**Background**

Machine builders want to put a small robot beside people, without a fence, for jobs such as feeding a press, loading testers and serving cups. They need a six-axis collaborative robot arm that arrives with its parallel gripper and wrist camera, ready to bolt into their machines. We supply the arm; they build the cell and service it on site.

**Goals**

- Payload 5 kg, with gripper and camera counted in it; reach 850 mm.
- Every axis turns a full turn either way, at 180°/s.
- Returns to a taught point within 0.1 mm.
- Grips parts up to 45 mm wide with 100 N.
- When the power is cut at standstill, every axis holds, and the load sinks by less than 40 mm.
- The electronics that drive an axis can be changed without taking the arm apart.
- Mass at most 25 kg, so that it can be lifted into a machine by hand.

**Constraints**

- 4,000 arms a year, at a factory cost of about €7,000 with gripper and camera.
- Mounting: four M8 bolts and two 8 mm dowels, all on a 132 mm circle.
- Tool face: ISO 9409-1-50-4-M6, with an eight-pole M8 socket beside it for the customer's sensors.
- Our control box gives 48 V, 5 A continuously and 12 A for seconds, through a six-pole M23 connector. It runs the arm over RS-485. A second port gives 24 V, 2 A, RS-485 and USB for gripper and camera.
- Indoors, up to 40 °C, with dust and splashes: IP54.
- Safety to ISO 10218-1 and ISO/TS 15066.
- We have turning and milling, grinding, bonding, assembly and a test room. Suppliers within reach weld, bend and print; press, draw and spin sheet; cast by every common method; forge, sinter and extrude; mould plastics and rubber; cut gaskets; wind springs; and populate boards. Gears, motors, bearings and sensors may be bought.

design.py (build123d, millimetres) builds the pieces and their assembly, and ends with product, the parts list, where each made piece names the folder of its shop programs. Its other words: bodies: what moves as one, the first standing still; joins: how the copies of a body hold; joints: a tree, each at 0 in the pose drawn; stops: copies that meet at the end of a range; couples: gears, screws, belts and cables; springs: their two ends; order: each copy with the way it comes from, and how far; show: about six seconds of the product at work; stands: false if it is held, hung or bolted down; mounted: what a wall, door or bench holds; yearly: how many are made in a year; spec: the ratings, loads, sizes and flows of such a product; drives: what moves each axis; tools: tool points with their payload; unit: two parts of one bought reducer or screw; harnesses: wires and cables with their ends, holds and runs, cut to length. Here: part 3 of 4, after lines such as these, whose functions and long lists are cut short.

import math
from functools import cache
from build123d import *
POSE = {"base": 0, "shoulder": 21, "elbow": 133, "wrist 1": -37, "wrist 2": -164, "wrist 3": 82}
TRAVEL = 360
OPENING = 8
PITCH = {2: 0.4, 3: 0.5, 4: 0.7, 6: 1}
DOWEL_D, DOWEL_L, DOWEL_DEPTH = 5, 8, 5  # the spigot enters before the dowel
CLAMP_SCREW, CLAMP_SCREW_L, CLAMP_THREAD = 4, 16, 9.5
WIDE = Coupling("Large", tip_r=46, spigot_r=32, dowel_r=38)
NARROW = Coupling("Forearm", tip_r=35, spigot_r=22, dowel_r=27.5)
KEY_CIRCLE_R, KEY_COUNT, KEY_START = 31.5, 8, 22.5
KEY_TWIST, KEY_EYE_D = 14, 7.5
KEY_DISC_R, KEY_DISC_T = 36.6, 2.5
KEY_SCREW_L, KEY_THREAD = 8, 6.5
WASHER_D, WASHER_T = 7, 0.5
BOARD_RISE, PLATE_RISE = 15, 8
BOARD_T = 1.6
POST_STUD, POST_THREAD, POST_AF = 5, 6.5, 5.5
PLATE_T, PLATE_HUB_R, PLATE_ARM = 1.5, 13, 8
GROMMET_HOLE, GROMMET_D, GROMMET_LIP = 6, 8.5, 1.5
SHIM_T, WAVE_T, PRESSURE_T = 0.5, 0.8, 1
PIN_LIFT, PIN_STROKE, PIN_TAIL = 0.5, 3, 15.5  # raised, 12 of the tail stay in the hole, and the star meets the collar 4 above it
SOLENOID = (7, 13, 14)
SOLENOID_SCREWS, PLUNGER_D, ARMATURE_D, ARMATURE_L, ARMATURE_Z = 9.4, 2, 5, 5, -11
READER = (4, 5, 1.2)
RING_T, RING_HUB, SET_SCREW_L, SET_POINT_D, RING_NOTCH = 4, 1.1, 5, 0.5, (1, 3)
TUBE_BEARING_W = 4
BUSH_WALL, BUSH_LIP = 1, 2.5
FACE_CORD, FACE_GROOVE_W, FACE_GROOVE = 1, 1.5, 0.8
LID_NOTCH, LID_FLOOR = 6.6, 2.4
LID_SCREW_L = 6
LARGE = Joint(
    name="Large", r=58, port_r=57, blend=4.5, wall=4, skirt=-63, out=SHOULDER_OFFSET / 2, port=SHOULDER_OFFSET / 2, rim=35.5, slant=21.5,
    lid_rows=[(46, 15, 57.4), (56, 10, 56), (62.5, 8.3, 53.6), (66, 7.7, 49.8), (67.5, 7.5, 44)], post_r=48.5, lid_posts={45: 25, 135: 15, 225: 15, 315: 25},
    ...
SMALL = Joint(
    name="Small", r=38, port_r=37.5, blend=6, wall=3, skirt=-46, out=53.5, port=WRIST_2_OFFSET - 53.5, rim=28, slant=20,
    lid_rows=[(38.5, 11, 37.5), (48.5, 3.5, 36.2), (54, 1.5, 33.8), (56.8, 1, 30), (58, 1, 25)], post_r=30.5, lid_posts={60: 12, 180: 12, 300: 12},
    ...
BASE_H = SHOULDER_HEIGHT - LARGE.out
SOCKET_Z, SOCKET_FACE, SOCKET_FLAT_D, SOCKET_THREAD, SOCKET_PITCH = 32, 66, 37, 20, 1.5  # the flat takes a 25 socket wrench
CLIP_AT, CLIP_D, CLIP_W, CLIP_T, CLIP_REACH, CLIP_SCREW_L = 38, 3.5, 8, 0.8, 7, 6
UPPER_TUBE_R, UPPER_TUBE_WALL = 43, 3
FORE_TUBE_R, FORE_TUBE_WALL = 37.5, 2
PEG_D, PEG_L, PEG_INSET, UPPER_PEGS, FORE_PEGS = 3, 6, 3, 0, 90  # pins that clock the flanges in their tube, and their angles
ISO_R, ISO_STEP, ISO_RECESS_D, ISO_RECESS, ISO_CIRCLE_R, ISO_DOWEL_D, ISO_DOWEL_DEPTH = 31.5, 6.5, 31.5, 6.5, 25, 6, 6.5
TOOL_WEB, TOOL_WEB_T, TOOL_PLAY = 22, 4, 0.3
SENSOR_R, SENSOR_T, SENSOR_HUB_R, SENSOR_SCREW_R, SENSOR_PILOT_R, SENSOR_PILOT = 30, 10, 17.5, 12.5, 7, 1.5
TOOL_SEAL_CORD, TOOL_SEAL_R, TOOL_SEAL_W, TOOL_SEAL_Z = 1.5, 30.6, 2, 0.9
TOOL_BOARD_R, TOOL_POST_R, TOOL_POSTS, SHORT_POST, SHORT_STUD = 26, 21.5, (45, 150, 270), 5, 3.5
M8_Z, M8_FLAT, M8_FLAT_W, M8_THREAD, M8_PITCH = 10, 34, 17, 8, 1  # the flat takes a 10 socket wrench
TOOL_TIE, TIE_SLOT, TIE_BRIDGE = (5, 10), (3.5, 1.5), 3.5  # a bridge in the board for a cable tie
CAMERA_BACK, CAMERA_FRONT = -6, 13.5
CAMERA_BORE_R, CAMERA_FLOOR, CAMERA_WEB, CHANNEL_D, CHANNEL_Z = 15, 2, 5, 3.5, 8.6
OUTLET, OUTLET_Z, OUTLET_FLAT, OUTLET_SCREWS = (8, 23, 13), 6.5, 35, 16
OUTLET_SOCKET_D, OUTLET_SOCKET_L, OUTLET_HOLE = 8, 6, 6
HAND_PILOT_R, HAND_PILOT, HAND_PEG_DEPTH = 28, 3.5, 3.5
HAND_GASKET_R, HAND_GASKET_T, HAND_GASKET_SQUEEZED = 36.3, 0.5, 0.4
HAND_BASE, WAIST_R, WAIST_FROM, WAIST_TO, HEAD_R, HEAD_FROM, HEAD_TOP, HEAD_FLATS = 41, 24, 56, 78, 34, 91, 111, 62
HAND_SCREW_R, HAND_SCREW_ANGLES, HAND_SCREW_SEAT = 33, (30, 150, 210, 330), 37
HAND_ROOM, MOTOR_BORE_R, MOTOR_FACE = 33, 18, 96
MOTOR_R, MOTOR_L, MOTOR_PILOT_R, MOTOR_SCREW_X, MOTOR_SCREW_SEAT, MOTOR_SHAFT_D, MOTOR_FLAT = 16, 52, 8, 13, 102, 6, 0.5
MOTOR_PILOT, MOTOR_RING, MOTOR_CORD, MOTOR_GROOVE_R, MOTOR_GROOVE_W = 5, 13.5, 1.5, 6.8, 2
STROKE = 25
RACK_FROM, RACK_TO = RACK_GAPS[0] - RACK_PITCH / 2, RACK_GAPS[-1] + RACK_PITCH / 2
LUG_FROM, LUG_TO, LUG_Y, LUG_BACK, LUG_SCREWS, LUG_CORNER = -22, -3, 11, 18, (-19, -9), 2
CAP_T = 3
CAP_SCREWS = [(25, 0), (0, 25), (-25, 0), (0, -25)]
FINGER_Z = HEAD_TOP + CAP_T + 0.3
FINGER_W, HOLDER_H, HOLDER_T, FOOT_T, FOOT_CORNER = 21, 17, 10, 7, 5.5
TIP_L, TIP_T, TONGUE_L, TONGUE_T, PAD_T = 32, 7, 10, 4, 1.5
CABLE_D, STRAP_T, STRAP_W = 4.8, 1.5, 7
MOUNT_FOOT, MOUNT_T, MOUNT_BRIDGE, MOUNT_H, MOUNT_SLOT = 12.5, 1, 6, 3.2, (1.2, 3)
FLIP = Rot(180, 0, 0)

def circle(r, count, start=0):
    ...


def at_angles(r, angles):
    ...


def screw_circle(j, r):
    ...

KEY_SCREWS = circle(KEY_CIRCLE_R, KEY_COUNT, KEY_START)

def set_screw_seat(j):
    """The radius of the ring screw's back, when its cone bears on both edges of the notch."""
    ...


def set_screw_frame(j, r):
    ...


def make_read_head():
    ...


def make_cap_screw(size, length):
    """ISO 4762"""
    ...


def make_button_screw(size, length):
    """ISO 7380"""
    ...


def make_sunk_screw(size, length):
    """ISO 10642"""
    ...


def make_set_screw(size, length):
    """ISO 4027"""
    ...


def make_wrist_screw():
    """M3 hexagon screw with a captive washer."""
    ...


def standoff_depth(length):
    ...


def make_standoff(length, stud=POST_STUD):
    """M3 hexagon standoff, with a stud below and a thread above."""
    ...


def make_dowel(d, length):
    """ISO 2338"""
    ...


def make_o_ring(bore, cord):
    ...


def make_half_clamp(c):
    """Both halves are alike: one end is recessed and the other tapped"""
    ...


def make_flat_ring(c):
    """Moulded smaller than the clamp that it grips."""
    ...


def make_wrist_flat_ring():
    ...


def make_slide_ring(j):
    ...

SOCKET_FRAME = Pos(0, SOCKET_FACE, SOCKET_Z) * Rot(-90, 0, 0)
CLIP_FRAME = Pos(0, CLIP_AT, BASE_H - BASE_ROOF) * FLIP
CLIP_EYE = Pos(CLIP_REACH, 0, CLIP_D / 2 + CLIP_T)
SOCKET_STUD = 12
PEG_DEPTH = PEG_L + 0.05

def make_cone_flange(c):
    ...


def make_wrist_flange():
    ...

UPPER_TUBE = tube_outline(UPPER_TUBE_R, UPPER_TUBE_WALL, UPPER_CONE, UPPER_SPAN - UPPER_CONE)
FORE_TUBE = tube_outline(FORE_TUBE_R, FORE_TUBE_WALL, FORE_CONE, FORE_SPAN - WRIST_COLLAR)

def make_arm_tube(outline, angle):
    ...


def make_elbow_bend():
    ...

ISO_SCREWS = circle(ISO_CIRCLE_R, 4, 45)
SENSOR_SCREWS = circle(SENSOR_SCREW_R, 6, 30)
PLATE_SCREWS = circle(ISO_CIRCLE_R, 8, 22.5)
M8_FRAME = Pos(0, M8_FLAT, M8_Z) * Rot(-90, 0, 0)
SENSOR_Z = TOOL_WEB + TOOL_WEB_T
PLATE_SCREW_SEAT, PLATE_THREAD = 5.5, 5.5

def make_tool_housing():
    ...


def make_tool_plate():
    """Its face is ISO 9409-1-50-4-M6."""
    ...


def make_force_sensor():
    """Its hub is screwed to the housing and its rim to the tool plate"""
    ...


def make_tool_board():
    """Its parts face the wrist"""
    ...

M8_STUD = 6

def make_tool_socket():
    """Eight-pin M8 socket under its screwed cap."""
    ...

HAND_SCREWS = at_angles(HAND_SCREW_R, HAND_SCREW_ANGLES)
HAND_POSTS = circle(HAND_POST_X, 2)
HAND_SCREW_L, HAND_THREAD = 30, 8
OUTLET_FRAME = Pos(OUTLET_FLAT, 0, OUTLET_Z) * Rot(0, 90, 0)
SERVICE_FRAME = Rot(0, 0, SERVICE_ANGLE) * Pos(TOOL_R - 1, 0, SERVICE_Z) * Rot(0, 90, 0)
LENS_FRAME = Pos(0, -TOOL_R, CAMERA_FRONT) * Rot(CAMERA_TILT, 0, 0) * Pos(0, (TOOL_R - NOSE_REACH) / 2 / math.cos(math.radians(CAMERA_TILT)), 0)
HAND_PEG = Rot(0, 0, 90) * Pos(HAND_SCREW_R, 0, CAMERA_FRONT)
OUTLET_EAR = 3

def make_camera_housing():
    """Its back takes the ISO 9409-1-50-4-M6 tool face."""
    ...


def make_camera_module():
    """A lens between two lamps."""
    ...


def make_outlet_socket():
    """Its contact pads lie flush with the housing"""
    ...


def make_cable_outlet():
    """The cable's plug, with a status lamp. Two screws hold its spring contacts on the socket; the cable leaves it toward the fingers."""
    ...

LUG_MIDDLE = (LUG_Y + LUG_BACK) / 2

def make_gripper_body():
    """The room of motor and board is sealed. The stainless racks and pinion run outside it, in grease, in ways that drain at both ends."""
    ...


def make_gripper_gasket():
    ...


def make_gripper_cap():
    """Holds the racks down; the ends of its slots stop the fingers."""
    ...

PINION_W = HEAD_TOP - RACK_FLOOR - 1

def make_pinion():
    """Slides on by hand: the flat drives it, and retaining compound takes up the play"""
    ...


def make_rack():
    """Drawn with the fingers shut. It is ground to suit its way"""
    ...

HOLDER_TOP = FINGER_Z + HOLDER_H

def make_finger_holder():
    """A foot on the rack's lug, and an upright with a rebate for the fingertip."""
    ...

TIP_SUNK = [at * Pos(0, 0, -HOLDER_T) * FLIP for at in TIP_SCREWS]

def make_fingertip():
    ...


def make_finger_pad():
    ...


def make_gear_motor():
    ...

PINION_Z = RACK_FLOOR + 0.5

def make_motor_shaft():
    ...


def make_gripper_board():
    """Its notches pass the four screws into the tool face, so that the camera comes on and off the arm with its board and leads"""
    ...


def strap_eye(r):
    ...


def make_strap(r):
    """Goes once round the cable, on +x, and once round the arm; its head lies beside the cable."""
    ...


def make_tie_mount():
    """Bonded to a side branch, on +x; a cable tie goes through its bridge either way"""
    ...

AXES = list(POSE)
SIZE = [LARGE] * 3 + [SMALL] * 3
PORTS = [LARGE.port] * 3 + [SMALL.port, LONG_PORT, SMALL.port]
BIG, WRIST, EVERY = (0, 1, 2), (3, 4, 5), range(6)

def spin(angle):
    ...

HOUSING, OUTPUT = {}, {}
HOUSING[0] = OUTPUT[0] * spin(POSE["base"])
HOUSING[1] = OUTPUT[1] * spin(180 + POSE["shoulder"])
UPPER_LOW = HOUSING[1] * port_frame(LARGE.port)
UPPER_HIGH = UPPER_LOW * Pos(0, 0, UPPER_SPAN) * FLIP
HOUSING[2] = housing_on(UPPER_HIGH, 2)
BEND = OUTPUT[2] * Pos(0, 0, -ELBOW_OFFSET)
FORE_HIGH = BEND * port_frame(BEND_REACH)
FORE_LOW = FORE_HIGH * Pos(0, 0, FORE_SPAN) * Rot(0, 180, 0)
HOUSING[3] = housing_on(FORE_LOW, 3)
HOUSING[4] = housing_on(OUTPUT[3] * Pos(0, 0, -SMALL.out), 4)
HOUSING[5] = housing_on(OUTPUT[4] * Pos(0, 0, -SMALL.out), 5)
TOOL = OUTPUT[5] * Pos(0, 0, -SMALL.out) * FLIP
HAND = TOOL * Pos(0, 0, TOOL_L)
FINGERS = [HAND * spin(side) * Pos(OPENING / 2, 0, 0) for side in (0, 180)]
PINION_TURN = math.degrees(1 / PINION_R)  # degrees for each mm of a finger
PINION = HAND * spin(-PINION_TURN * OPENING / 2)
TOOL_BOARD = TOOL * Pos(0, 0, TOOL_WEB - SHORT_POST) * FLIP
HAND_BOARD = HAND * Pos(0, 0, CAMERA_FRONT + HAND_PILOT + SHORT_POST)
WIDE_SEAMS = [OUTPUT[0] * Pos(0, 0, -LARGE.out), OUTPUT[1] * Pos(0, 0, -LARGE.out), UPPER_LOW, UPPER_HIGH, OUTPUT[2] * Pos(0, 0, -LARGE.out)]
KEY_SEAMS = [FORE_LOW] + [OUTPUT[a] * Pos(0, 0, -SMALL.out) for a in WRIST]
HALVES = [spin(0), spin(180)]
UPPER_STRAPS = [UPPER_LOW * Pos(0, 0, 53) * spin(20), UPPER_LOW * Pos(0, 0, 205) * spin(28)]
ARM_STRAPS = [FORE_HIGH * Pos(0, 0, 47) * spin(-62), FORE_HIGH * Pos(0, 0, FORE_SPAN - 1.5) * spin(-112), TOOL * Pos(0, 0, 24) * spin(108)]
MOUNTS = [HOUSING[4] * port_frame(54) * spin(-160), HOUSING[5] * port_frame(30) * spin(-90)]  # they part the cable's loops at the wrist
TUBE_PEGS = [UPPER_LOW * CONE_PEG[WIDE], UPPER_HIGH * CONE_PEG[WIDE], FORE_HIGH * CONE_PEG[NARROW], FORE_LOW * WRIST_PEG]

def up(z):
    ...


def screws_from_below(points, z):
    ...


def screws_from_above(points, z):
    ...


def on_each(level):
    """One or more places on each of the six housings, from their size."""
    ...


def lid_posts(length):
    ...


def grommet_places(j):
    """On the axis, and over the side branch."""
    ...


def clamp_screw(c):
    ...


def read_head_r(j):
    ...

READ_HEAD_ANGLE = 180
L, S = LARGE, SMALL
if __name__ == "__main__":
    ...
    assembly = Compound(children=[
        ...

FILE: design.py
        *[at * make_cap_screw(2, 4) for at in on_each(lambda j: [j.pin * Pos(0, side * SOLENOID_SCREWS / 2, j.bridge + PLATE_T) for side in (-1, 1)])],  # Solenoid screw
        *[at * make_read_head() for at in on_each(lambda j: [spin(READ_HEAD_ANGLE) * Pos(read_head_r(j)[0], 0, j.board - READER[2])])],  # Motor encoder reader
        *[at * make_read_head() for at in on_each(lambda j: [spin(READ_HEAD_ANGLE) * Pos(read_head_r(j)[1], 0, j.board + BOARD_T)])],  # Output encoder sensor
        *[at * make_set_screw(2, SET_SCREW_L) for at in on_each(lambda j: [set_screw_frame(j, set_screw_seat(j))])],  # Ring screw
        *[at * make_standoff(BOARD_RISE) for at in on_each(lambda j: [j.post(a, j.deck) for a in j.posts])],  # Board standoff
        *[at * make_standoff(PLATE_RISE) for at in on_each(lambda j: [j.post(a, j.board + BOARD_T) for a in j.posts])],  # Plate standoff
        *[at * make_standoff(25) for at in lid_posts(25)],  # Tall lid standoff
        *[at * make_standoff(15) for at in lid_posts(15)],  # Low lid standoff
        *[at * make_standoff(12) for at in lid_posts(12)],  # Wrist lid standoff
        *[at * make_button_screw(3, LID_SCREW_L) for at in on_each(lambda j: [j.post(a, j.lid_seat(a) + LID_FLOOR) for a in j.posts])],  # Lid screw

        *[seam * half * make_half_clamp(WIDE) for seam in WIDE_SEAMS for half in HALVES],  # Large half clamp
        *[FORE_HIGH * half * make_half_clamp(NARROW) for half in HALVES],  # Forearm half clamp
        *[seam * half * clamp_screw(c) * make_cap_screw(CLAMP_SCREW, CLAMP_SCREW_L) for seam, c in [*((s, WIDE) for s in WIDE_SEAMS), (FORE_HIGH, NARROW)] for half in HALVES],  # Clamp screw
        *[seam * Pos(c.dowel_r, 0, -DOWEL_DEPTH) * make_dowel(DOWEL_D, DOWEL_L) for seam, c in [*((s, WIDE) for s in WIDE_SEAMS), (FORE_HIGH, NARROW)]],  # Dowel
        *[seam * make_flat_ring(WIDE) for seam in WIDE_SEAMS],  # Large flat ring
        FORE_HIGH * make_flat_ring(NARROW),  # Forearm flat ring-1
        *[seam * at * make_wrist_screw() for seam in KEY_SEAMS for at in screws_from_above(KEY_SCREWS, KEY_DISC_T)],  # Wrist screw
        *[seam * make_slide_ring(S) for seam in KEY_SEAMS],  # Wrist slide ring
        *[seam * make_wrist_flat_ring() for seam in KEY_SEAMS],  # Wrist flat ring

        *[at * make_cone_flange(WIDE) for at in (UPPER_LOW, UPPER_HIGH)],  # Upper arm flange
        UPPER_LOW * make_arm_tube(UPPER_TUBE, UPPER_PEGS),  # Upper arm tube-1
        BEND * make_elbow_bend(),  # Elbow bend-1
        FORE_HIGH * make_cone_flange(NARROW),  # Forearm flange-1
        FORE_HIGH * make_arm_tube(FORE_TUBE, FORE_PEGS),  # Forearm tube-1
        FORE_LOW * make_wrist_flange(),  # Wrist flange-1
        *[at * make_dowel(PEG_D, PEG_L) for at in [*(peg * up(-PEG_DEPTH) for peg in TUBE_PEGS), HAND * HAND_PEG * up(-HAND_PEG_DEPTH)]],  # Clocking pin

        TOOL * make_tool_housing(),  # Tool housing-1
        TOOL * up(SENSOR_Z) * make_force_sensor(),  # Force sensor-1
        TOOL * up(SENSOR_Z + SENSOR_T) * make_tool_plate(),  # Tool plate-1
        TOOL * up(SENSOR_Z + SENSOR_T + TOOL_SEAL_Z + TOOL_SEAL_W / 2) * make_o_ring(61, TOOL_SEAL_CORD),  # Tool O-ring-1
        *[TOOL * at * make_cap_screw(4, 10) for at in screws_from_below(SENSOR_SCREWS, TOOL_WEB)],  # Sensor screw
        *[TOOL * at * make_cap_screw(3, 10) for at in screws_from_below(PLATE_SCREWS, SENSOR_Z + SENSOR_T - PLATE_SCREW_SEAT)],  # Tool plate screw
        *[at * make_standoff(SHORT_POST, SHORT_STUD) for at in [*(TOOL * p for p in screws_from_below(at_angles(TOOL_POST_R, TOOL_POSTS), TOOL_WEB)), *(HAND * p for p in screws_from_above(HAND_POSTS, CAMERA_FRONT + HAND_PILOT))]],  # Short standoff
        *[at * make_button_screw(3, 5) for at in [*(TOOL * p for p in screws_from_below(at_angles(TOOL_POST_R, TOOL_POSTS), TOOL_WEB - SHORT_POST - BOARD_T)), *(HAND_BOARD * p for p in screws_from_above(HAND_POSTS, BOARD_T))]],  # Board screw
        TOOL_BOARD * make_tool_board(),  # Tool board-1
        TOOL * M8_FRAME * make_tool_socket(),  # Tool socket-1

        HAND * make_camera_housing(),  # Camera housing-1
        HAND * Pos(0, ISO_CIRCLE_R, -6) * make_dowel(ISO_DOWEL_D, 12),  # Tool dowel-1
        *[HAND * at * make_cap_screw(6, 12) for at in screws_from_above(ISO_SCREWS, CAMERA_WEB)],  # Camera screw
        HAND * LENS_FRAME * make_camera_module(),  # Camera module-1
        HAND * OUTLET_FRAME * make_outlet_socket(),  # Outlet socket-1
        HAND * OUTLET_FRAME * make_cable_outlet(),  # Cable outlet-1

        *[HAND * OUTLET_FRAME * Pos(0, side * OUTLET_SCREWS / 2, OUTLET_EAR) * make_button_screw(3, 8) for side in (-1, 1)],  # Outlet screw
        HAND * SERVICE_FRAME * make_button_screw(4, 6),  # Earth screw-1
        HAND_BOARD * make_gripper_board(),  # Gripper board-1
        HAND * up(CAMERA_FRONT + (HAND_GASKET_SQUEEZED - HAND_GASKET_T) / 2) * make_gripper_gasket(),  # Gripper gasket-1
        HAND * make_gripper_body(),  # Gripper body-1
        *[HAND * at * make_cap_screw(4, HAND_SCREW_L) for at in screws_from_above(HAND_SCREWS, HAND_SCREW_SEAT)],  # Gripper screw
        HAND * up(MOTOR_FACE) * make_gear_motor(),  # Gripper motor-1
        HAND * up(MOTOR_FACE + MOTOR_PILOT / 2) * make_o_ring(MOTOR_RING, MOTOR_CORD),  # Motor O-ring-1
        PINION * up(MOTOR_FACE) * make_motor_shaft(),  # Gripper motor shaft-1
        *[HAND * at * make_cap_screw(3, 10) for at in screws_from_above(circle(MOTOR_SCREW_X, 2), MOTOR_SCREW_SEAT)],  # Motor screw
        PINION * up(PINION_Z) * make_pinion(),  # Pinion-1
        *[at * make_rack() for at in FINGERS],  # Rack
        HAND * up(HEAD_TOP) * make_gripper_cap(),  # Gripper cap-1
        *[HAND * at * make_sunk_screw(3, 8) for at in screws_from_above(CAP_SCREWS, HEAD_TOP + CAP_T)],  # Cap screw
        *[at * make_finger_holder() for at in FINGERS],  # Finger holder
        *[at * Pos(x, LUG_MIDDLE, FINGER_Z + FOOT_T) * make_cap_screw(3, 12) for at in FINGERS for x in LUG_SCREWS],  # Holder screw
        *[at * make_fingertip() for at in FINGERS],  # Fingertip
        *[at * sunk * make_sunk_screw(3, 10) for at in FINGERS for sunk in TIP_SUNK],  # Fingertip screw
        *[at * up(HOLDER_TOP + TIP_L / 2) * Rot(0, 90, 0) * make_finger_pad() for at in FINGERS],  # Finger pad

        *[at * make_strap(UPPER_TUBE_R) for at in UPPER_STRAPS],  # Long strap
        *[at * make_strap(FORE_TUBE_R) for at in ARM_STRAPS],  # Short strap
        *[at * make_tie_mount() for at in MOUNTS],  # Tie mount
    ])


# ---------------------------------------------------------------- the product: pieces

GREY, BLUE, BRIGHT, BLACK = "#8a887e paint", "#aed6dc plastic", "aluminium", "black anodised"
WROUGHT, CAST = "aluminium 6061-T6", "aluminium A356"  # castings and forgings are heat treated to T6 before they are machined


def made(name, material, finish, **more):
    return {name: {"folder": name.lower().replace(" ", "_"), "material": material, "finish": finish, **more}}


def unit(name, material, finish, grams, **more):
    return {"bought": name, "material": material, "finish": finish, "grams": grams, **more}


def thread(male, size, start, end, pitch=None):
    return {"male": male, "d": size, "pitch": pitch or PITCH[size], "from": list(start), "to": list(end)}


def standoff(length, stud=POST_STUD):
    return unit(f"hexagon standoff M3 x {length}, male and female", "brass", "nickel", round(0.17 * length + 0.2, 1),
                threads=[thread(True, 3, (0, 0, 0), (0, 0, -stud)), thread(False, 3, (0, 0, length), (0, 0, length - standoff_depth(length)))])


def joint_pieces(j):
    big, n = j is LARGE, j.name
    gear = f"strain wave reducer size {25 if big else 14}, 100:1, hat type, with crossed roller bearing"
    motor = "frameless motor 85 x 18, 48 V, 0.11 Nm/A of amplitude, 40 V peak between lines at 3030 rpm, 1.5 Nm rated, 4.5 Nm peak" if big else "frameless motor 50 x 14, 48 V, 0.10 Nm/A of amplitude, 0.4 Nm rated, 1.2 Nm peak"
    # The contact seals of all three bearings keep the gear's grease from motor, brake and encoders
    bearing = unit(f"ball bearing {61806 if big else 61804}-2RS, {2 * j.shaft_r} x {2 * j.bearing_r} x {j.bearing_w}, with contact seals", "steel", "steel", 13 if big else 9)
    tube_bearing = unit(f"ball bearing {61703 if big else 61700}-2RS, {2 * j.tube_seat_r:g} x {2 * j.tube_bearing_r:g} x {TUBE_BEARING_W}, with contact seals", "steel", "steel", 2 if big else 1)
    grams = iter((185, 425, 480, 118, 145, 520, 190) if big else (41, 115, 165, 46, 20, 140, 42))
    waves = "0.6 thick, four waves, 1.4 high when free, 450 N as fitted" if big else "0.4 thick, three waves, 1.3 high when free, 130 N as fitted"
    shaft_d, way_d = 2 * j.shaft_r - 2, 2 * j.tube_bore_r
    ring_thread = thread(False, 2, *((-r, 0, j.ring + RING_T / 2) for r in (j.ring_r, j.tube_seat_r)))
    return {
        **made(f"{n} lid", "PC-ABS", BLUE), **made(f"{n} lid seal", "foam", "black rubber"),
        **made(f"{n} output flange", WROUGHT, BRIGHT), **made(f"{n} cable tube", WROUGHT, BRIGHT), **made(f"{n} end plate", WROUGHT, BRIGHT),
        **made(f"{n} rotor shaft", "alloy steel 42CrMo4", "steel"), **made(f"{n} brake star", "spring steel", "blackened steel"),
        **made(f"{n} cable plate", "galvanised steel DX51D", "zinc steel"), **made(f"{n} brake guard", "PA6-GF30", "black plastic"), **made(f"{n} drive board", "FR4", "green plastic"),
        f"{n} ring gear": unit(gear, "steel", "steel", next(grams), threads=[thread(False, j.screw, (x, y, j.spline), (x, y, j.race)) for x, y in screw_circle(j, j.out_circle_r)]),
        f"{n} output bearing inner ring": unit(gear, "steel", "steel", next(grams)),
        f"{n} output bearing outer ring": unit(gear, "steel", "blackened steel", next(grams)),
        f"{n} flexspline": unit(gear, "steel", "steel", next(grams)),
        f"{n} wave generator": unit(gear, "steel", "steel", next(grams)),
        f"{n} stator": unit(motor, "steel", "copper", next(grams)),
        f"{n} rotor": unit(motor, "steel", "nickel", next(grams)),
        f"{n} O-ring": {"bought": f"ORING {j.o_ring}x{FACE_CORD}"},
        f"{n} plate O-ring": {"bought": f"ORING {j.plate_o_ring}x{FACE_CORD}"},
        f"{n} gear screw": {"bought": f"ISO4762 M{j.screw}x{j.gear_screw_l}"},
        f"{n} flange screw": {"bought": f"ISO4762 M{j.screw}x{j.out_screw_l}"},
        f"{n} shaft bearing inner ring": bearing, f"{n} shaft bearing outer ring": bearing,
        f"{n} tube bearing inner ring": tube_bearing, f"{n} tube bearing outer ring": tube_bearing,
        f"{n} circlip": unit(f"circlip DIN 471 {shaft_d} x {j.clip_t}", "spring steel", "blackened steel", 3 if big else 1.2, flexible=True),
        # The brake's stack is built with friction grease (0.15). Its shim is picked on a torque test, until the joint slips at 200 to 250 Nm (a wrist at 38 to 50 Nm)
        f"{n} brake shim": unit(f"shim ring DIN 988 {shaft_d} x {SHIM_T}, selected from 0.3 to 0.85 in steps of 0.05", "steel", "steel", 1.8 if big else 1.2),
        f"{n} brake washer": unit(f"shim ring DIN 988 {shaft_d} x {PRESSURE_T}", "steel", "steel", 3.6 if big else 2.4),
        f"{n} wave washer": unit(f"wave spring washer for a {shaft_d} shaft, {waves}", "spring steel", "steel", 2 if big else 0.9, flexible=True),
        f"{n} encoder disc": unit(f"reflective encoder disc {2 * j.disc_r:g} on a hub", "aluminium", "chrome", 4 if big else 2),
        f"{n} encoder ring": unit(f"magnetic absolute encoder ring {2 * j.ring_r:g} on a hub, tapped for a set screw", "steel", "blackened steel", 19 if big else 10, threads=[ring_thread]),
        f"{n} grommet": unit(f"split grommet {j.wire_d} x {GROMMET_HOLE} x {PLATE_T}", "rubber", "black rubber", 0.2),
        f"{n} cable bush": unit(f"flanged cable bush {way_d - 2 * BUSH_WALL:g} x {way_d:g} x {j.bush_l}", "PA6", "black plastic", 0.7 if big else 0.3),
    }


GEAR_MOTOR = "brushless planetary gear motor 32, 24 V 20 W, 3.2 Nm at 60 rpm, 90 rpm unloaded, with holding brake and shaft seal"
PUSH_SOLENOID = "push solenoid 16 ohm, 3 mm stroke, 0.6 N at its start on a 12 V pulse and 1.5 N held on 0.2 A, with leads"
PIECES = {
    **joint_pieces(LARGE), **joint_pieces(SMALL),
    **made("Base", CAST, BRIGHT), **made("Base cover", "aluminium 5052-H32", BRIGHT), **made("Base gasket", "rubber EPDM", "black rubber"),
    **made("Large housing", CAST, GREY), **made("Wrist housing", CAST, GREY), **made("Long wrist housing", CAST, GREY), **made("Elbow bend", CAST, GREY),
    **made("Large slide ring", "PTFE", "light grey plastic"), **made("Wrist slide ring", "PTFE", "light grey plastic", flexible=True),
    **made("Large flat ring", "rubber EPDM", "black rubber"), **made("Forearm flat ring", "rubber EPDM", "black rubber"), **made("Wrist flat ring", "rubber EPDM", "black rubber"),
    **made("Large half clamp", WROUGHT, BRIGHT), **made("Forearm half clamp", WROUGHT, BRIGHT),
    **made("Upper arm tube", "aluminium 6063-T6", BRIGHT), **made("Forearm tube", "aluminium 6063-T6", BRIGHT),
    **made("Upper arm flange", WROUGHT, BRIGHT), **made("Forearm flange", WROUGHT, BRIGHT), **made("Wrist flange", WROUGHT, BRIGHT),
    **made("Brake pin", "case-hardening steel 16MnCr5", "steel"), **made("Brake spring", "spring steel", "steel"),
    **made("Tool housing", WROUGHT, BRIGHT), **made("Tool plate", WROUGHT, BRIGHT), **made("Tool board", "FR4", "green plastic"),
    **made("Camera housing", WROUGHT, BLACK), **made("Gripper body", WROUGHT, BLACK), **made("Gripper cap", WROUGHT, BLACK), **made("Gripper board", "FR4", "green plastic"),
    **made("Pinion", "stainless steel 420", "steel"), **made("Rack", "stainless steel 420", "steel"), **made("Gripper gasket", "rubber NBR", "black rubber"),
    **made("Finger holder", WROUGHT, BRIGHT), **made("Fingertip", WROUGHT, BLACK), **made("Finger pad", "rubber NBR", "black rubber"),
    "Base socket": unit("panel socket M23, 6 poles, 28 A, M20 x 1.5, with leads", "brass", "nickel", 55, threads=[thread(True, SOCKET_THREAD, (0, 0, 0), (0, 0, -SOCKET_STUD), SOCKET_PITCH)]),
    "Tool socket": unit("panel socket M8, 8 poles, with cap and leads", "brass", "nickel", 6, threads=[thread(True, M8_THREAD, (0, 0, 0), (0, 0, -M8_STUD), M8_PITCH)]),
    "Brake solenoid": unit(PUSH_SOLENOID, "steel", "zinc steel", 7, threads=[thread(False, 2, (0, y, 0), (0, y, -4)) for y in (-SOLENOID_SCREWS / 2, SOLENOID_SCREWS / 2)]),
    "Solenoid plunger": unit(PUSH_SOLENOID, "steel", "zinc steel", 1.2),
    "Lid screw": unit(f"button head sealing screw M3 x {LID_SCREW_L}, with an O-ring under its head", "stainless steel", "steel", 0.5, threads=[thread(True, 3, (0, 0, 0), (0, 0, -LID_SCREW_L))]),
    "Motor encoder reader": unit("reflective optical encoder chip 3.3 V", "plastic", "black plastic", 0.1),
    "Output encoder sensor": unit("magnetic absolute encoder chip 3.3 V", "plastic", "black plastic", 0.1),
    "Force sensor": unit("six-axis force and torque sensor 60 x 10, 5 V, with leads", "aluminium", "aluminium", 80, threads=[thread(False, 4, (x, y, 0), (x, y, SENSOR_T - 2)) for x, y in SENSOR_SCREWS]),
    "Camera module": unit("camera module 5 Mpx, 5 V, with two lamps and leads", "plastic", "black plastic", 8),
    "Cable outlet": unit("moulded screw-on plug, 7 spring contacts, 2 A, with face seal and status lamp", "plastic", "black plastic", 5),
    "Outlet socket": unit(f"potted contact socket {OUTLET_SOCKET_D} x {OUTLET_SOCKET_L}, 7 poles, 2 A, with leads", "plastic", "black plastic", 1),
    "Gripper motor": unit(GEAR_MOTOR, "steel", "steel", 210, threads=[thread(False, 3, (x, y, 0), (x, y, -6)) for x, y in circle(MOTOR_SCREW_X, 2)]),
    "Gripper motor shaft": unit(GEAR_MOTOR, "steel", "steel", 6),
    "Wrist screw": unit("hexagon screw M3 x 8 with captive washer", "steel", "zinc steel", 0.9, threads=[thread(True, 3, (0, 0, 0), (0, 0, WASHER_T - KEY_SCREW_L))]),
    "Long strap": unit("hook-and-loop cable strap 7 x 330", "fabric", "#22355c plastic", 3),
    "Short strap": unit("hook-and-loop cable strap 7 x 300", "fabric", "#1c2540 plastic", 3),
    "Tie mount": unit(f"four-way cable tie mount {MOUNT_FOOT} x {MOUNT_FOOT}, for bonding", "PA6", "black plastic", 0.3),
    "Cable clip": unit(f"P-clip {CLIP_D} x {CLIP_W}, for an M3 screw", "PA6", "black plastic", 0.3),
    "Ring screw": unit(f"set screw with cone point ISO 4027 M2 x {SET_SCREW_L}", "steel", "blackened steel", 0.1, threads=[thread(True, 2, (0, 0, 0), (0, 0, 1 - SET_SCREW_L))]),
    "Board standoff": standoff(BOARD_RISE), "Plate standoff": standoff(PLATE_RISE), "Short standoff": standoff(SHORT_POST, SHORT_STUD),
    "Tall lid standoff": standoff(25), "Low lid standoff": standoff(15), "Wrist lid standoff": standoff(12),
    **{name: {"bought": size} for name, size in {
        "Cover screw": "ISO7380 M3x8", "Clip screw": f"ISO7380 M3x{CLIP_SCREW_L}", "Solenoid screw": "ISO4762 M2x4", "Clamp screw": f"ISO4762 M{CLAMP_SCREW}x{CLAMP_SCREW_L}",
        "Dowel": f"ISO2338 {DOWEL_D}x{DOWEL_L}", "Clocking pin": f"ISO2338 {PEG_D}x{PEG_L}", "Tool dowel": f"ISO2338 {ISO_DOWEL_D}x12", "Tool O-ring": f"ORING 61x{TOOL_SEAL_CORD}",
        "Motor O-ring": f"ORING {MOTOR_RING}x{MOTOR_CORD}", "Sensor screw": "ISO4762 M4x10", "Tool plate screw": "ISO4762 M3x10", "Board screw": "ISO7380 M3x5", "Camera screw": "ISO4762 M6x12",
        "Motor screw": "ISO4762 M3x10", "Cap screw": "ISO10642 M3x8", "Holder screw": "ISO4762 M3x12", "Fingertip screw": "ISO10642 M3x10"}.items()},
    # The earth screw is a free terminal, for the cell's bonding lead
    **{name: {"bought": size, "finish": "zinc steel"} for name, size in {"Outlet screw": "ISO7380 M3x8", "Earth screw": "ISO7380 M4x6", "Gripper screw": f"ISO4762 M4x{HAND_SCREW_L}"}.items()},
}

# ---------------------------------------------------------------- the product: bodies, joins and order


def copies(piece, first=0, count=1):
    return [f"{piece}-{first + n + 1}" for n in range(count)]


def own(axis, piece, count=1):
    """A joint's copies of a piece that comes in two sizes."""
    return copies(f"{SIZE[axis].name} {piece}", axis % 3 * count, count)


def common(axis, piece, count=1):
    return copies(piece, axis * count, count)


def on_posts(axis, piece):
    return copies(piece, sum(len(j.posts) for j in SIZE[:axis]), len(SIZE[axis].posts))


def lid_standoffs(axis):
    return copies("Tall lid standoff", 2 * axis, 2) + copies("Low lid standoff", 2 * axis, 2) if axis in BIG else copies("Wrist lid standoff", 3 * (axis - 3), 3)


HOUSINGS = copies("Large housing", 0, 3) + ["Wrist housing-1", "Long wrist housing-1", "Wrist housing-2"]


def point(frame, *at):
    return [round(v, 3) for v in (frame * Pos(*at)).position]


def way(frame, *along):
    return [round(v, 6) for v in (frame * Pos(*along)).position - frame.position]


def put(what, frame=None, along=(0, 0, 1), travel=30, **more):
    return {"put": what, **({"from": way(frame, *along), "travel": travel} if frame is not None else {}), **more}


BELOW = (0, 0, -1)


def joint_parts(a):
    """What stands with the housing, what turns with the output and what turns with the motor; the joins; and the steps that build the joint."""
    j, at, name, housing = SIZE[a], HOUSING[a], AXES[a], HOUSINGS[a]
    one = {piece: own(a, piece)[0] for piece in (
        "output flange", "cable tube", "cable bush", "ring gear", "output bearing inner ring", "output bearing outer ring", "flexspline", "wave generator", "O-ring", "end plate", "rotor shaft", "stator", "rotor",
        "brake shim", "brake star", "brake washer", "wave washer", "brake guard", "encoder disc", "encoder ring", "drive board", "cable plate", "lid", "lid seal", "tube bearing inner ring", "tube bearing outer ring")}
    pick = lambda *pieces: [one[p] for p in pieces]
    inner, outer, clips, o_rings, grommets = (own(a, p, 2) for p in ("shaft bearing inner ring", "shaft bearing outer ring", "circlip", "plate O-ring", "grommet"))
    gear_screws, flange_screws, slide = own(a, "gear screw", j.screws), own(a, "flange screw", j.screws), own(a, "slide ring") if a in BIG else []
    spring, pin, solenoid, plunger, reader, sensor, set_screw = (common(a, p) for p in (
        "Brake spring", "Brake pin", "Brake solenoid", "Solenoid plunger", "Motor encoder reader", "Output encoder sensor", "Ring screw"))
    shaft, brake = one["rotor shaft"], pick("brake shim", "brake star", "wave washer", "brake washer")

    fixed = [housing, *pick("output bearing outer ring", "flexspline", "end plate", "stator", "brake guard", "drive board", "cable plate", "lid", "lid seal"), outer[1], *o_rings, *grommets, *gear_screws, *slide,
             *spring, *solenoid, *reader, *sensor, *common(a, "Solenoid screw", 2), *on_posts(a, "Board standoff"), *on_posts(a, "Plate standoff"), *lid_standoffs(a), *on_posts(a, "Lid screw")]
    output = [*pick("output flange", "cable tube", "cable bush", "ring gear", "output bearing inner ring", "O-ring", "encoder ring", "tube bearing inner ring"), outer[0], *flange_screws, *set_screw]
    rotor = [shaft, *pick("wave generator", "rotor", "encoder disc", "brake shim", "wave washer", "brake washer", "tube bearing outer ring"), *inner, *clips]
    # The bearing in the end plate locates the shaft; it is bonded, since warm aluminium would grow off a press fit
    joins = [[one["stator"], housing, "glue"], [one["cable tube"], one["output flange"], "press"], [one["cable bush"], one["cable tube"], "glue"],
             *([p, shaft, "glue"] for p in pick("wave generator", "rotor", "encoder disc")), *([p, shaft, "press"] for p in inner + pick("tube bearing outer ring")), *([p, housing, "press"] for p in slide),
             *([p, one["drive board"], "solder"] for p in reader + sensor), [outer[1], one["end plate"], "glue"]]
    steps = [
        {"group": f"{name} shaft", "steps": [put([shaft]), put(pick("tube bearing inner ring", "tube bearing outer ring"), at, travel=8)]},
        {"group": f"{name} gear", "steps": [
            put(pick("ring gear", "output bearing inner ring", "output bearing outer ring", "flexspline", "wave generator")), put([f"@{name} shaft"], at, travel=50),
            put([inner[0], outer[0]], at, BELOW, 10), put([inner[1], outer[1]], at, travel=55),
            *(put([p], at, travel=55) for p in (o_rings[0], one["end plate"], o_rings[1])), put(pick("rotor"), at, travel=40)]},
        {"group": f"{name} output", "steps": [put(pick("output flange")), put(pick("cable tube"), at, travel=20), put(pick("cable bush"), at, BELOW, 12)]},
        {"group": f"{name} board", "steps": [put(pick("drive board")), put(reader, at, BELOW, 5), put(sensor, at, travel=5)]},
        {"group": f"{name} plate", "steps": [put(pick("cable plate")), put(grommets, at, travel=8), put(solenoid + plunger, at, BELOW, 10), put(common(a, "Solenoid screw", 2), at, travel=8)]},
        {"group": name, "steps": [
            put([housing]), put(pick("stator"), at, BELOW, 85), put([f"@{name} gear"], at, BELOW, 95), put(gear_screws, at, BELOW, 60), put(pick("O-ring"), at, BELOW, 10),
            *([put(slide, at, BELOW, 10)] if slide else []), put([f"@{name} output"], at, BELOW, 110), put(flange_screws, at, BELOW, 25),
            *(put([p], at, travel=65) for p in (*spring, *pin, clips[0], *brake, clips[1], one["encoder disc"])), put(on_posts(a, "Board standoff"), at, travel=55),
            put(pick("brake guard"), at, travel=55), put([f"@{name} board"], at, travel=40), put(pick("encoder ring"), at, travel=35), put(set_screw, at, (-1, 0, 0), 8), put(on_posts(a, "Plate standoff"), at, travel=40),
            put([f"@{name} plate"], at, travel=45), put(lid_standoffs(a), at, travel=30)]}]
    lid = [put(pick("lid seal"), at, travel=55), put(pick("lid"), at, travel=60), put(on_posts(a, "Lid screw"), at, travel=20)]
    return {"fixed": fixed, "output": output, "fast": rotor, "pin": pin + plunger, "spring": spring[0], "solenoid": solenoid + plunger, "grommets": grommets, "joins": joins, "steps": steps, "closing": lid, **one}


PARTS = [joint_parts(a) for a in EVERY]
CLAMPED = WIDE_SEAMS + [FORE_HIGH]


def clamp_parts(k):
    halves, band = (copies("Large half clamp", 2 * k, 2), copies("Large flat ring", k)) if k < 5 else (copies("Forearm half clamp", 0, 2), ["Forearm flat ring-1"])
    return halves + copies("Clamp screw", 2 * k, 2) + copies("Dowel", k) + band


def dowel_step(k):
    return put(copies("Dowel", k), CLAMPED[k], travel=12)


def clamp_steps(k):
    halves, screws, band = clamp_parts(k)[:2], clamp_parts(k)[2:4], clamp_parts(k)[5:]
    # A flat ring is an endless band: it waits on the piece beside the seam, and is stretched over it last
    return [*(put([p], CLAMPED[k] * half, (0, 1, 0), 70) for p, half in zip(halves, HALVES)),
            *(put([p], CLAMPED[k] * half, (0, 1, 0), 45) for p, half in zip(screws, HALVES)), put(band, in_place="opened")]


def keyhole_parts(k):
    return copies("Wrist screw", KEY_COUNT * k, KEY_COUNT) + copies("Wrist slide ring", k) + copies("Wrist flat ring", k)


def keyhole_steps(k, group):
    """The screws stand loose in the next housing; their heads pass the keyholes' eyes, and a twist takes them to the slots' ends."""
    seam, (*screws, slide, band) = KEY_SEAMS[k], keyhole_parts(k)
    return [{"group": f"{group} with screws", "steps": [put([f"@{group}"]), put(screws, seam, travel=12)]},
            put([f"@{group} with screws"], seam, BELOW, 20, turn={"at": point(seam, 0, 0, 0), "axis": way(seam, 0, 0, 1), "angle": KEY_TWIST}),
            put([slide], in_place="opened"), put([band], in_place="opened")]


def finger_parts(k):
    return [*(f"{p}-{k + 1}" for p in ("Rack", "Finger holder", "Fingertip", "Finger pad")), *copies("Holder screw", 2 * k, 2), *copies("Fingertip screw", 2 * k, 2)]


def finger_steps(k):
    _, holder, tip, pad, *screws = finger_parts(k)
    inward = (-1, 0, 0)
    return [{"group": f"finger {k + 1}", "steps": [put([holder]), put([tip], FINGERS[k], inward, 12), put(screws[2:], FINGERS[k], inward, 15), put([pad], FINGERS[k], inward, 5)]},
            put([f"@finger {k + 1}"], HAND, travel=60), put(screws[:2], HAND, travel=60)]


TOOL_PARTS = ["Tool housing-1", "Force sensor-1", "Tool plate-1", "Tool O-ring-1", "Tool board-1", "Tool socket-1", *copies("Sensor screw", 0, 6), *copies("Tool plate screw", 0, 8),
              *copies("Short standoff", 0, 5), *copies("Board screw", 0, 5)]
HAND_PARTS = ["Camera housing-1", "Tool dowel-1", "Clocking pin-5", "Camera module-1", "Outlet socket-1", "Cable outlet-1", "Earth screw-1", "Gripper board-1", "Gripper gasket-1", "Gripper body-1",
              "Gripper motor-1", "Motor O-ring-1", "Gripper cap-1", *copies("Camera screw", 0, 4), *copies("Outlet screw", 0, 2), *copies("Gripper screw", 0, 4), *copies("Motor screw", 0, 2), *copies("Cap screw", 0, 4)]
BODIES = {
    "base": ["Base-1", "Base gasket-1", "Base cover-1", "Base socket-1", "Cable clip-1", "Clip screw-1", *copies("Cover screw", 0, 4), *PARTS[0]["output"], *clamp_parts(0)],
    "shoulder link": [*PARTS[0]["fixed"], *PARTS[1]["output"], *clamp_parts(1)],
    "upper arm": [*PARTS[1]["fixed"], *PARTS[2]["fixed"], "Upper arm tube-1", *copies("Upper arm flange", 0, 2), *copies("Clocking pin", 0, 2), *clamp_parts(2), *clamp_parts(3), *copies("Long strap", 0, 2)],
    "forearm": [*PARTS[2]["output"], *clamp_parts(4), "Elbow bend-1", *clamp_parts(5), "Forearm flange-1", "Forearm tube-1", "Wrist flange-1", *copies("Clocking pin", 2, 2), *keyhole_parts(0), *PARTS[3]["fixed"], *copies("Short strap", 0, 2)],
    "wrist 1 link": [*PARTS[3]["output"], *keyhole_parts(1), *PARTS[4]["fixed"], "Tie mount-1"],
    "wrist 2 link": [*PARTS[4]["output"], *keyhole_parts(2), *PARTS[5]["fixed"], "Tie mount-2"],
    "tool": [*PARTS[5]["output"], *keyhole_parts(3), *TOOL_PARTS, *HAND_PARTS, "Short strap-3"],
    **{f"{AXES[a]} rotor": PARTS[a]["fast"] for a in EVERY},
    **{f"{AXES[a]} brake star": [PARTS[a]["brake star"]] for a in EVERY},
    **{f"{AXES[a]} brake pin": PARTS[a]["pin"] for a in EVERY},
    "pinion": ["Pinion-1", "Gripper motor shaft-1"], "finger 1": finger_parts(0), "finger 2": finger_parts(1),
}
LINKS = list(BODIES)[:7]
# The housings of the base and shoulder joints turn on their outputs; the others stand, and their outputs turn
CARRIER = [LINKS[a + (a < 2)] for a in EVERY]

# Each bonded flange, its frame and its tube
BONDED = [("Upper arm flange-1", UPPER_LOW, "Upper arm tube-1"), ("Upper arm flange-2", UPPER_HIGH, "Upper arm tube-1"), ("Forearm flange-1", FORE_HIGH, "Forearm tube-1"), ("Wrist flange-1", FORE_LOW, "Forearm tube-1")]

JOINS = [
    *(join for parts in PARTS for join in parts["joins"]),
    *([f"Dowel-{k + 1}", seat, "press"] for k, seat in enumerate(["Base-1", *HOUSINGS[:3], "Elbow bend-1", "Elbow bend-1"])),
    *(join for k, (flange, _, tube) in enumerate(BONDED) for join in ([flange, tube, "glue"], [f"Clocking pin-{k + 1}", flange, "press"])),
    ["Tool dowel-1", "Camera housing-1", "press"], ["Clocking pin-5", "Camera housing-1", "press"], ["Camera module-1", "Camera housing-1", "glue"], ["Outlet socket-1", "Camera housing-1", "glue"],
    ["Pinion-1", "Gripper motor shaft-1", "glue"], ["Finger pad-1", "Fingertip-1", "glue"], ["Finger pad-2", "Fingertip-2", "glue"],
    ["Long strap-1", "Upper arm tube-1", "tie"], ["Long strap-2", "Upper arm tube-1", "tie"], ["Short strap-1", "Forearm tube-1", "tie"], ["Short strap-2", "Wrist housing-1", "tie"], ["Short strap-3", "Tool housing-1", "tie"],
    ["Tie mount-1", HOUSINGS[4], "glue"], ["Tie mount-2", HOUSINGS[5], "glue"],
]

# Screws go in with thread locker, which also seals them, but for the lids': the clamps' at 3 Nm, the wrists' at 1.3 Nm, the lids' at 0.4 Nm
ORDER = [
    *(step for parts in PARTS for step in parts["steps"]),
    *({"group": f"flange {k + 1}", "steps": [put([flange]), put(copies("Clocking pin", k), TUBE_PEGS[k], travel=10)]} for k, (flange, _, _) in enumerate(BONDED)),
    *({"group": name, "steps": [put([BONDED[first][2]]), *(put([f"@flange {k + 1}"], BONDED[k][1], BELOW, 25) for k in (first, first + 1))]} for name, first in (("upper arm", 0), ("forearm", 2))),
    {"group": "sensor", "steps": [put(["Tool plate-1"]), put(["Tool O-ring-1"], TOOL, BELOW, 8), put(["Force sensor-1"], TOOL, BELOW, 8), put(copies("Tool plate screw", 0, 8), TOOL, BELOW, 18)]},
    {"group": "tool flange", "steps": [
        put(["Tool housing-1"]), put(["@sensor"], TOOL, travel=20), put(copies("Sensor screw", 0, 6), TOOL, BELOW, 32), put(["Tool socket-1"], TOOL * M8_FRAME, travel=12),
        put(copies("Short standoff", 0, 3), TOOL, BELOW, 30), put(["Tool board-1"], TOOL, BELOW, 22), put(copies("Board screw", 0, 3), TOOL, BELOW, 22)]},
    {"group": "gear motor", "steps": [put(["Gripper motor-1", "Gripper motor shaft-1"]), put(["Motor O-ring-1"], HAND, travel=16)]},
    {"group": "gripper", "steps": [
        put(["Gripper body-1"]), put(["@gear motor"], HAND, BELOW, 100), put(copies("Motor screw", 0, 2), HAND, travel=22), put(["Pinion-1"], HAND, travel=12),
        put(copies("Rack", 0, 2), HAND, travel=12), put(["Gripper cap-1"], HAND, travel=8), put(copies("Cap screw", 0, 4), HAND, travel=12), *finger_steps(0), *finger_steps(1)]},
    put(["Base-1"]), put(["Base socket-1"], SOCKET_FRAME, travel=20), put(["Cable clip-1"], CLIP_FRAME, travel=BASE_H), put(["Clip screw-1"], CLIP_FRAME, travel=BASE_H),
    dowel_step(0), put(["@base"], CLAMPED[0], travel=20), *clamp_steps(0),
    dowel_step(1), put(["@shoulder"], CLAMPED[1], travel=20), *clamp_steps(1),
    dowel_step(2), put(["@upper arm"], CLAMPED[2], travel=20), *clamp_steps(2),
    {"group": "elbow with dowel", "steps": [put(["@elbow"]), dowel_step(3)]}, put(["@elbow with dowel"], CLAMPED[3], BELOW, 20), *clamp_steps(3),
    {"group": "bend", "steps": [put(["Elbow bend-1"]), dowel_step(4), dowel_step(5)]}, put(["@bend"], CLAMPED[4], BELOW, 20), *clamp_steps(4),
    put(["@forearm"], CLAMPED[5], travel=20), *clamp_steps(5),
    *(step for k, group in enumerate([*AXES[3:], "tool flange"]) for step in keyhole_steps(k, group)),
    *(step for parts in PARTS for step in parts["closing"]),
    put(["Base gasket-1"], Location(), BELOW, 8), put(["Base cover-1"], Location(), BELOW, 8), put(copies("Cover screw", 0, 4), Location(), BELOW, 12),
    {"group": "camera", "steps": [
        put(["Camera housing-1"]), put(["Tool dowel-1"], HAND, BELOW, 14), put(["Clocking pin-5"], HAND, travel=8), put(["Camera module-1"], HAND * LENS_FRAME, travel=18),
        put(["Outlet socket-1"], HAND * OUTLET_FRAME, travel=10), put(["Earth screw-1"], HAND * SERVICE_FRAME, travel=10), put(["Gripper gasket-1"], HAND, travel=8),
        put(copies("Short standoff", 3, 2), HAND, travel=8), put(["Gripper board-1"], HAND, travel=8), put(copies("Board screw", 3, 2), HAND, travel=8)]},
    put(["@camera"], HAND, travel=15), put(copies("Camera screw", 0, 4), HAND, travel=35), put(["@gripper"], HAND, travel=30), put(copies("Gripper screw", 0, 4), HAND, travel=HEAD_TOP),
    put(["Cable outlet-1"], HAND * OUTLET_FRAME, travel=10), put(copies("Outlet screw", 0, 2), HAND * OUTLET_FRAME, travel=15),
    *(put(copies("Tie mount", k), at, (1, 0, 0), 8) for k, at in enumerate(MOUNTS)),
    put(copies("Long strap", 0, 2) + copies("Short strap", 0, 3), in_place="tied"),
]

# ---------------------------------------------------------------- the product: motion


def hinge(name, on, moves, frame, **more):
    return {"name": name, "type": "hinge", "on": on, "moves": moves, "at": point(frame, 0, 0, 0), "axis": way(frame, 0, 0, 1), **more}


def on_pin(a, height):
    return point(HOUSING[a] * SIZE[a].pin, 0, 0, SIZE[a].deck + height)


SHUT, OPEN = -OPENING / 2, STROKE - OPENING / 2
JOINTS = [
    # The controller's ranges. There are no stops: beyond about 160 degrees of the elbow, and at some angles of the wrist, the arm meets itself
    *(hinge(name, LINKS[a], LINKS[a + 1], HOUSING[a], range=[-TRAVEL - POSE[name], TRAVEL - POSE[name]]) for a, name in enumerate(AXES)),
    *(hinge(f"{name} rotor", CARRIER[a], f"{name} rotor", HOUSING[a]) for a, name in enumerate(AXES)),
    # The star slips under its wave washer when the pin stops it at speed
    *(hinge(f"{name} brake slip", f"{name} rotor", f"{name} brake star", HOUSING[a] * up(SIZE[a].star), holds_by=[PARTS[a]["wave washer"], PARTS[a]["brake star"]]) for a, name in enumerate(AXES)),
    # Drawn with the power on. Without it, the spring lifts pin and plunger, and the pin's collar stands in the way of the star.
    # The two only touch, and it is the solenoid's current that holds them down
    *({"name": f"{name} brake pin", "type": "slide", "on": CARRIER[a], "moves": f"{name} brake pin", "at": on_pin(a, 0), "axis": way(HOUSING[a], 0, 0, 1),
       "range": [0, PIN_STROKE], "holds_by": PARTS[a]["solenoid"]} for a, name in enumerate(AXES)),
    hinge("gripper", "tool", "pinion", HAND * up(PINION_Z) * FLIP, range=[round(SHUT * PINION_TURN, 2), round(OPEN * PINION_TURN, 2)]),
    *({"name": f"finger {k + 1}", "type": "slide", "on": "tool", "moves": f"finger {k + 1}", "at": point(FINGERS[k], (RACK_FROM + RACK_TO) / 2, LUG_MIDDLE, PINION_Z + PINION_W / 2),
       "axis": way(FINGERS[k], 1, 0, 0), "range": [SHUT, OPEN]} for k in (0, 1)),
]

# ---------------------------------------------------------------- the product: wiring, but for the gripper's cable


def along(frame, *points):
    return [point(frame, *p) for p in points]


def board_end(board, ref, **more):
    return {"board": board, "ref": ref, **more}


def lead_end(on, frame, at, out, row, by="lead", **more):
    return {"on": on, "by": by, "at": point(frame, *at), "out": way(frame, *out), "row": way(frame, *row), **more}


def wires(start, end, rows):
    return [[net, f"{start}.{pin}", f"{end}.{pin}", size, amps] for pin, (net, size, amps) in enumerate(rows, 1)]


def trunk(gauge, amps):
    return [("+48V", f"AWG{gauge} flex red", amps), ("GND", f"AWG{gauge} flex black", amps), ("BUS_A", "AWG26 flex white", 0.05), ("BUS_B", "AWG26 flex blue", 0.05)]


def fused_trunk(amps):
    """From a wrist's J1, which lies behind its fuse."""
    (_, *plus), *others = trunk(24, amps)
    return [("+48V>FUSED", *plus), *others]


# The way of the wires under each lid: from J1 to the grommet on the axis, from J2 to the one over the side branch and on into it, and from the stator to J3
TO_GROMMET = {LARGE: [(20, 6, 60), (6, 2, 55)], SMALL: [(13, 5, 51), (3, 1, 48)]}
TO_EYE = {LARGE: [(36, -6, 55), (47, -1, 52)], SMALL: [(23, -4.5, 49), (29, -1, 47)]}
TO_BRANCH = {LARGE: [(50, 1, 28), (54, 3, 18), (58, 3, 8)], SMALL: [(31, 1, 28), (34, 3, 20), (38, 3, 13)]}
MOTOR_LEADS = {LARGE: [(49, -1, 11), (54.5, -7, 16), (53, -12, 27), (47, -17, 38), (36, -23, 47), (14, -38, 52)], SMALL: [(31, 0, 9), (36, -4, 13), (35, -7, 21), (31, -9, 30), (24, -16, 39), (7, -23, 43)]}
SHOULDER_BEND = [(50.5, 0, 28), (54, 6, 19), (56, 18, 12), (54, 20, 3), (53, 10, 0), (59, 1, 0)]
WRIST_1_BEND = [(31.5, 0, 28), (34, 2, 19), (42, 6, 10), (52, 8, 0), (60, 2, -3)]
WRIST_2_BEND = [(31.5, 0, 28), (35, 4, 19), (37, 11, 11), (35, 12, 2), (34, 5, -1), (39, 0, 0)]
TOOL_LOOP = [(12, 9, 4), (15, 0, 8), (8, -9, 9), (0, -6, 10)]

# Free lengths: from hold to hold through each joint's tube, where the wires twist; from the grommets to J1 and J2; and of the motor's and the brake's leads
TWIST_LENGTH = [265, 185, 525, 160, 148, 148]
TAIL_LENGTH, EYE_LENGTH, MOTOR_LENGTH, BRAKE_LENGTH = {LARGE: 55, SMALL: 36}, {LARGE: 44, SMALL: 27}, {LARGE: 105, SMALL: 80}, 22


def through_tube(a):
    """From the output's face to J1."""
    j = SIZE[a]
    return [*along(HOUSING[a], (0, 0, -j.out), (0, 0, 0)), "axis", TAIL_LENGTH[j], *along(HOUSING[a], *TO_GROMMET[j][::-1])]


def from_branch(a):
    """From the grommet over the side branch to the branch's face."""
    return along(HOUSING[a], *TO_BRANCH[SIZE[a]], (PORTS[a], 0, 0))


def grommet(a, k, **more):
    at = HOUSING[a] * grommet_places(SIZE[a])[k]
    return {"by": PARTS[a]["grommets"][k], "at": point(at, 0, 0, PLATE_T / 2), "along": way(at, 0, 0, 1), **more}


def branch_end(a, **more):
    """J2, the hold beside it, and the run between them."""
    return board_end(PARTS[a]["drive board"], "J2", **more), grommet(a, 1, **more), [EYE_LENGTH[SIZE[a]], *along(HOUSING[a], *TO_EYE[SIZE[a]])]

def link_cable(name, after, start, lead, a, rows):
    """Comes from a plug and the hold beside it, and goes through the tube of joint a to its J1."""
    end, hold, run = start
    return {"name": name, "after": after, "ends": {"a": end, "b": board_end(PARTS[a]["drive board"], "J1", fitted_in_place=True, keyed="label")}, "holds": {"hold": hold, "axis": grommet(a, 0)},
            "runs": [["a", *run, "hold", TWIST_LENGTH[a], *lead, *through_tube(a), "b"]], "wires": wires("a", "b", rows)}


def upper_arm_cable():
    (a, low, first), (b, high, last) = branch_end(1), branch_end(2, after="Large flat ring-4")
    return {"name": "upper arm cable", "after": "Large flat ring-2", "ends": {"a": a, "b": {**b, "fitted_in_place": True}}, "holds": {"low": low, "high": high},
            "runs": [["a", *first, "low"], {"via": ["low", 400, *from_branch(1), *from_branch(2)[::-1], "high"], "cover": "twisted"}, ["b", *last, "high"]], "wires": wires("a", "b", trunk(20, 3.5))}


BASE_END = (lead_end("Base socket-1", SOCKET_FRAME, (0, 0, -SOCKET_STUD), (0, 0, -1), (1, 0, 0)),
            {"by": "Cable clip-1", "at": point(CLIP_FRAME * CLIP_EYE, 0, 0, 0), "along": way(CLIP_FRAME, 0, 1, 0)}, [75, [0, 42, 38], [5, 45, 60], [7, 46, 76]])
TOOL_END = (board_end("Tool board-1", "J1", after="Board screw-1"),
            {"tie": "Tool board-1", "at": point(TOOL_BOARD, *TOOL_TIE, BOARD_T + SMALL.wire_d / 2 + 0.1), "along": way(TOOL_BOARD, 1, 0, 0), "after": "Board screw-1"}, [9])


def motor_leads(a):
    """They are laid in their channel before the guard goes over it."""
    j = SIZE[a]
    gauge, amps = (16, 9.6) if j is LARGE else (22, 2)
    return {"name": f"{AXES[a]} motor", "after": on_posts(a, "Board standoff")[0],
            "ends": {"m": lead_end(PARTS[a]["stator"], HOUSING[a], (j.cast_bore_r - 1.25, 0, j.stack / 2 + 2), (1, 0, 0), (0, 1, 0)), "p": board_end(PARTS[a]["drive board"], "J3", after=f"@{AXES[a]} plate")},
            "runs": [{"via": ["m", MOTOR_LENGTH[j], *along(HOUSING[a], *MOTOR_LEADS[j]), "p"], "dressed": True}],
            "wires": wires("m", "p", [(phase, f"AWG{gauge} PTFE {colour}", amps) for phase, colour in zip("UVW", ("yellow", "green", "brown"))])}


def brake_leads(a):
    j, side = SIZE[a], 1 if a in BIG else -1
    return {"name": f"{AXES[a]} brake", "after": f"@{AXES[a]} plate",
            "ends": {"s": lead_end(common(a, "Brake solenoid")[0], HOUSING[a] * j.pin, (0, side * SOLENOID[1] / 2, j.bridge - 3), (0, side, 0), (1, 0, 0)), "p": board_end(PARTS[a]["drive board"], "J4")},
            "runs": [["s", BRAKE_LENGTH, "p"]], "wires": wires("s", "p", [("ARMED", "AWG28 PTFE red", 0.2), ("BRAKE", "AWG28 PTFE black", 0.2)])}


def signals(nets, gauge, amps):
    colours = ("white", "brown", "green", "yellow", "grey", "pink", "blue", "red", "black", "violet")
    return [(net, f"AWG{gauge} PTFE {colour}", amps.get(net, 0.05)) for net, colour in zip(nets, colours)]


def unit_leads(name, after, end, plug, length, lead, rows, **more):
    return {"name": name, "after": after, "ends": {"u": end, "p": plug}, "runs": [{"via": ["u", length, *lead, "p"], **more}], "wires": wires("u", "p", rows)}


def strap_hold(strap, frame, r):
    return {"by": strap, "at": point(frame, strap_eye(r), 0, 0), "along": way(frame, 0, 0, 1)}


def tie_hold(k, skew):
    """The cable lies round the side branch, and so many degrees askew."""
    eye = MOUNTS[k] * Pos(SMALL.port_r + MOUNT_H + CABLE_D / 2, 0, 0) * Rot(skew, 0, 0)
    return {"tie": f"Tie mount-{k + 1}", "at": point(eye, 0, 0, 0), "along": way(eye, 0, 1, 0)}


# Net, colour, section in the cable, gauge of the socket's lead, amps. Bus and USB are twisted pairs; the USB pair has 90 ohms and a screen of its own, on pin 7
GRIPPER_CORES = [("+24V", "red", 0.5, 24, 1.6), ("GND", "black", 0.5, 24, 1.6), ("BUS_A", "yellow", 0.08, 28, 0.05), ("BUS_B", "blue", 0.08, 28, 0.05),
                 ("USB_P", "green", 0.08, 28, 0.05), ("USB_N", "white", 0.08, 28, 0.05), ("GND", "grey", 0.08, 28, 0.05)]

# The gripper's cable, from hold to hold. Its loops stand on 40 mm radius or more; wound up by a joint they bend on 12 to 24 mm, where 36 is usual.
# It is a wearing part: two screws, the straps and the ties free it.
# One short loop over the whole wrist would serve about a quarter turn, so each wrist axis has its own, two of them behind the wrist
HAND_LOOP = [225, [3, -388, 145], [-27, -385, 169], [-34, -360, 171], [4, -340, 156]]
WRIST_3_LOOP = [460, [85, -295, 150], [115, -265, 150], [135, -250, 100], [100, -245, 55], [60, -260, 75], [65, -275, 125]]
WRIST_2_LOOP = [520, [160, -250, 155], [175, -205, 185], [140, -175, 215], [95, -205, 240], [80, -260, 240]]
WRIST_1_LOOP = [460, [85, -370, 255], [100, -430, 250], [90, -470, 215], [55, -440, 195], [35, -385, 210], [26, -360, 236]]
ELBOW_LOOP = [505, [-28, -228, 506], [-58, -203, 520], [-88, -185, 507], [-72, -160, 473], [-21, -140, 462], [56, -145, 475], [82, -135, 448]]
ALONG_FOREARM, ALONG_UPPER_ARM = 238, 153
FREE_END = [190, [87, -35, 251], [86, 10, 248], [92, 55, 235]]  # goes on from here to the control box, hanging loose past shoulder and base

# 48 V comes from the control box through the base socket, whose shell bonds the arm to the cable's screen and so to earth.
# The box's breaker passes 5 A without end and 12 A for seconds, and guards the AWG20 as far as wrist 1; each wrist board has a 3 A time-lag fuse for the AWG24 beyond it.
# A wrist board takes the 48 V in on a Micro-Fit (J2) and gives it out, fused, on a Nano-Fit (J1), so its two leads can't be swapped; a large board's two Mini-Fits are wired pin for pin.
# The box's stop circuit slows the arm with the motors and then cuts the 48 V, and all six brake pins rise.
# One chain of two power wires and an RS-485 pair goes from drive board to drive board and ends at the tool board, in 120 ohms.
# Only the pair is twisted in the joints: the fine-stranded wires lie loose beside it, held at both sides, and are gripped with the joint in the middle of its range.
# Over a turn either way the AWG20 twists 1950 degrees a metre at most, and the AWG24 2430. The controller counts the turns and stores them, and the brakes keep them while it is off.
# Each drive board feeds its motor (9.6 A rms large and 2 A small at the rated torque, 13.4 A and 3.3 A at the peak) and its brake (12 V: 0.75 A for 0.1 s, then chopped to 0.2 A), and carries both encoder chips (3.3 V).
# The tool board gives 24 V, 0.6 A to the tool socket and 5 V to the force sensor.
# The gripper has its own cable to the box: 24 V, 1.6 A, RS-485 and USB. Its board feeds the motor, its brake and Hall sensors, and the camera (5 V).
HARNESSES = [
    link_cable("base cable", "Large flat ring-1", BASE_END, [[7, 22, 76], [12, 8, 50], [0, -8, 45], [0, -3, 70]], 0, trunk(20, 5)),
    link_cable("shoulder cable", "Large flat ring-2", branch_end(0), along(HOUSING[0], *SHOULDER_BEND), 1, trunk(20, 4.5)),
    # The two long cables go in first, and the tubes and the bend are slid on over their free ends
    upper_arm_cable(),
    link_cable("forearm cable", "Large flat ring-4", branch_end(3, after="Wrist flat ring-1"), [*from_branch(3), point(FORE_HIGH, 0, 0, 0), point(BEND, 22, 0, 18)], 2, trunk(20, 2.5)),
    link_cable("wrist 1 cable", "Wrist flat ring-2", branch_end(4), along(HOUSING[4], *WRIST_1_BEND), 3, fused_trunk(2)),
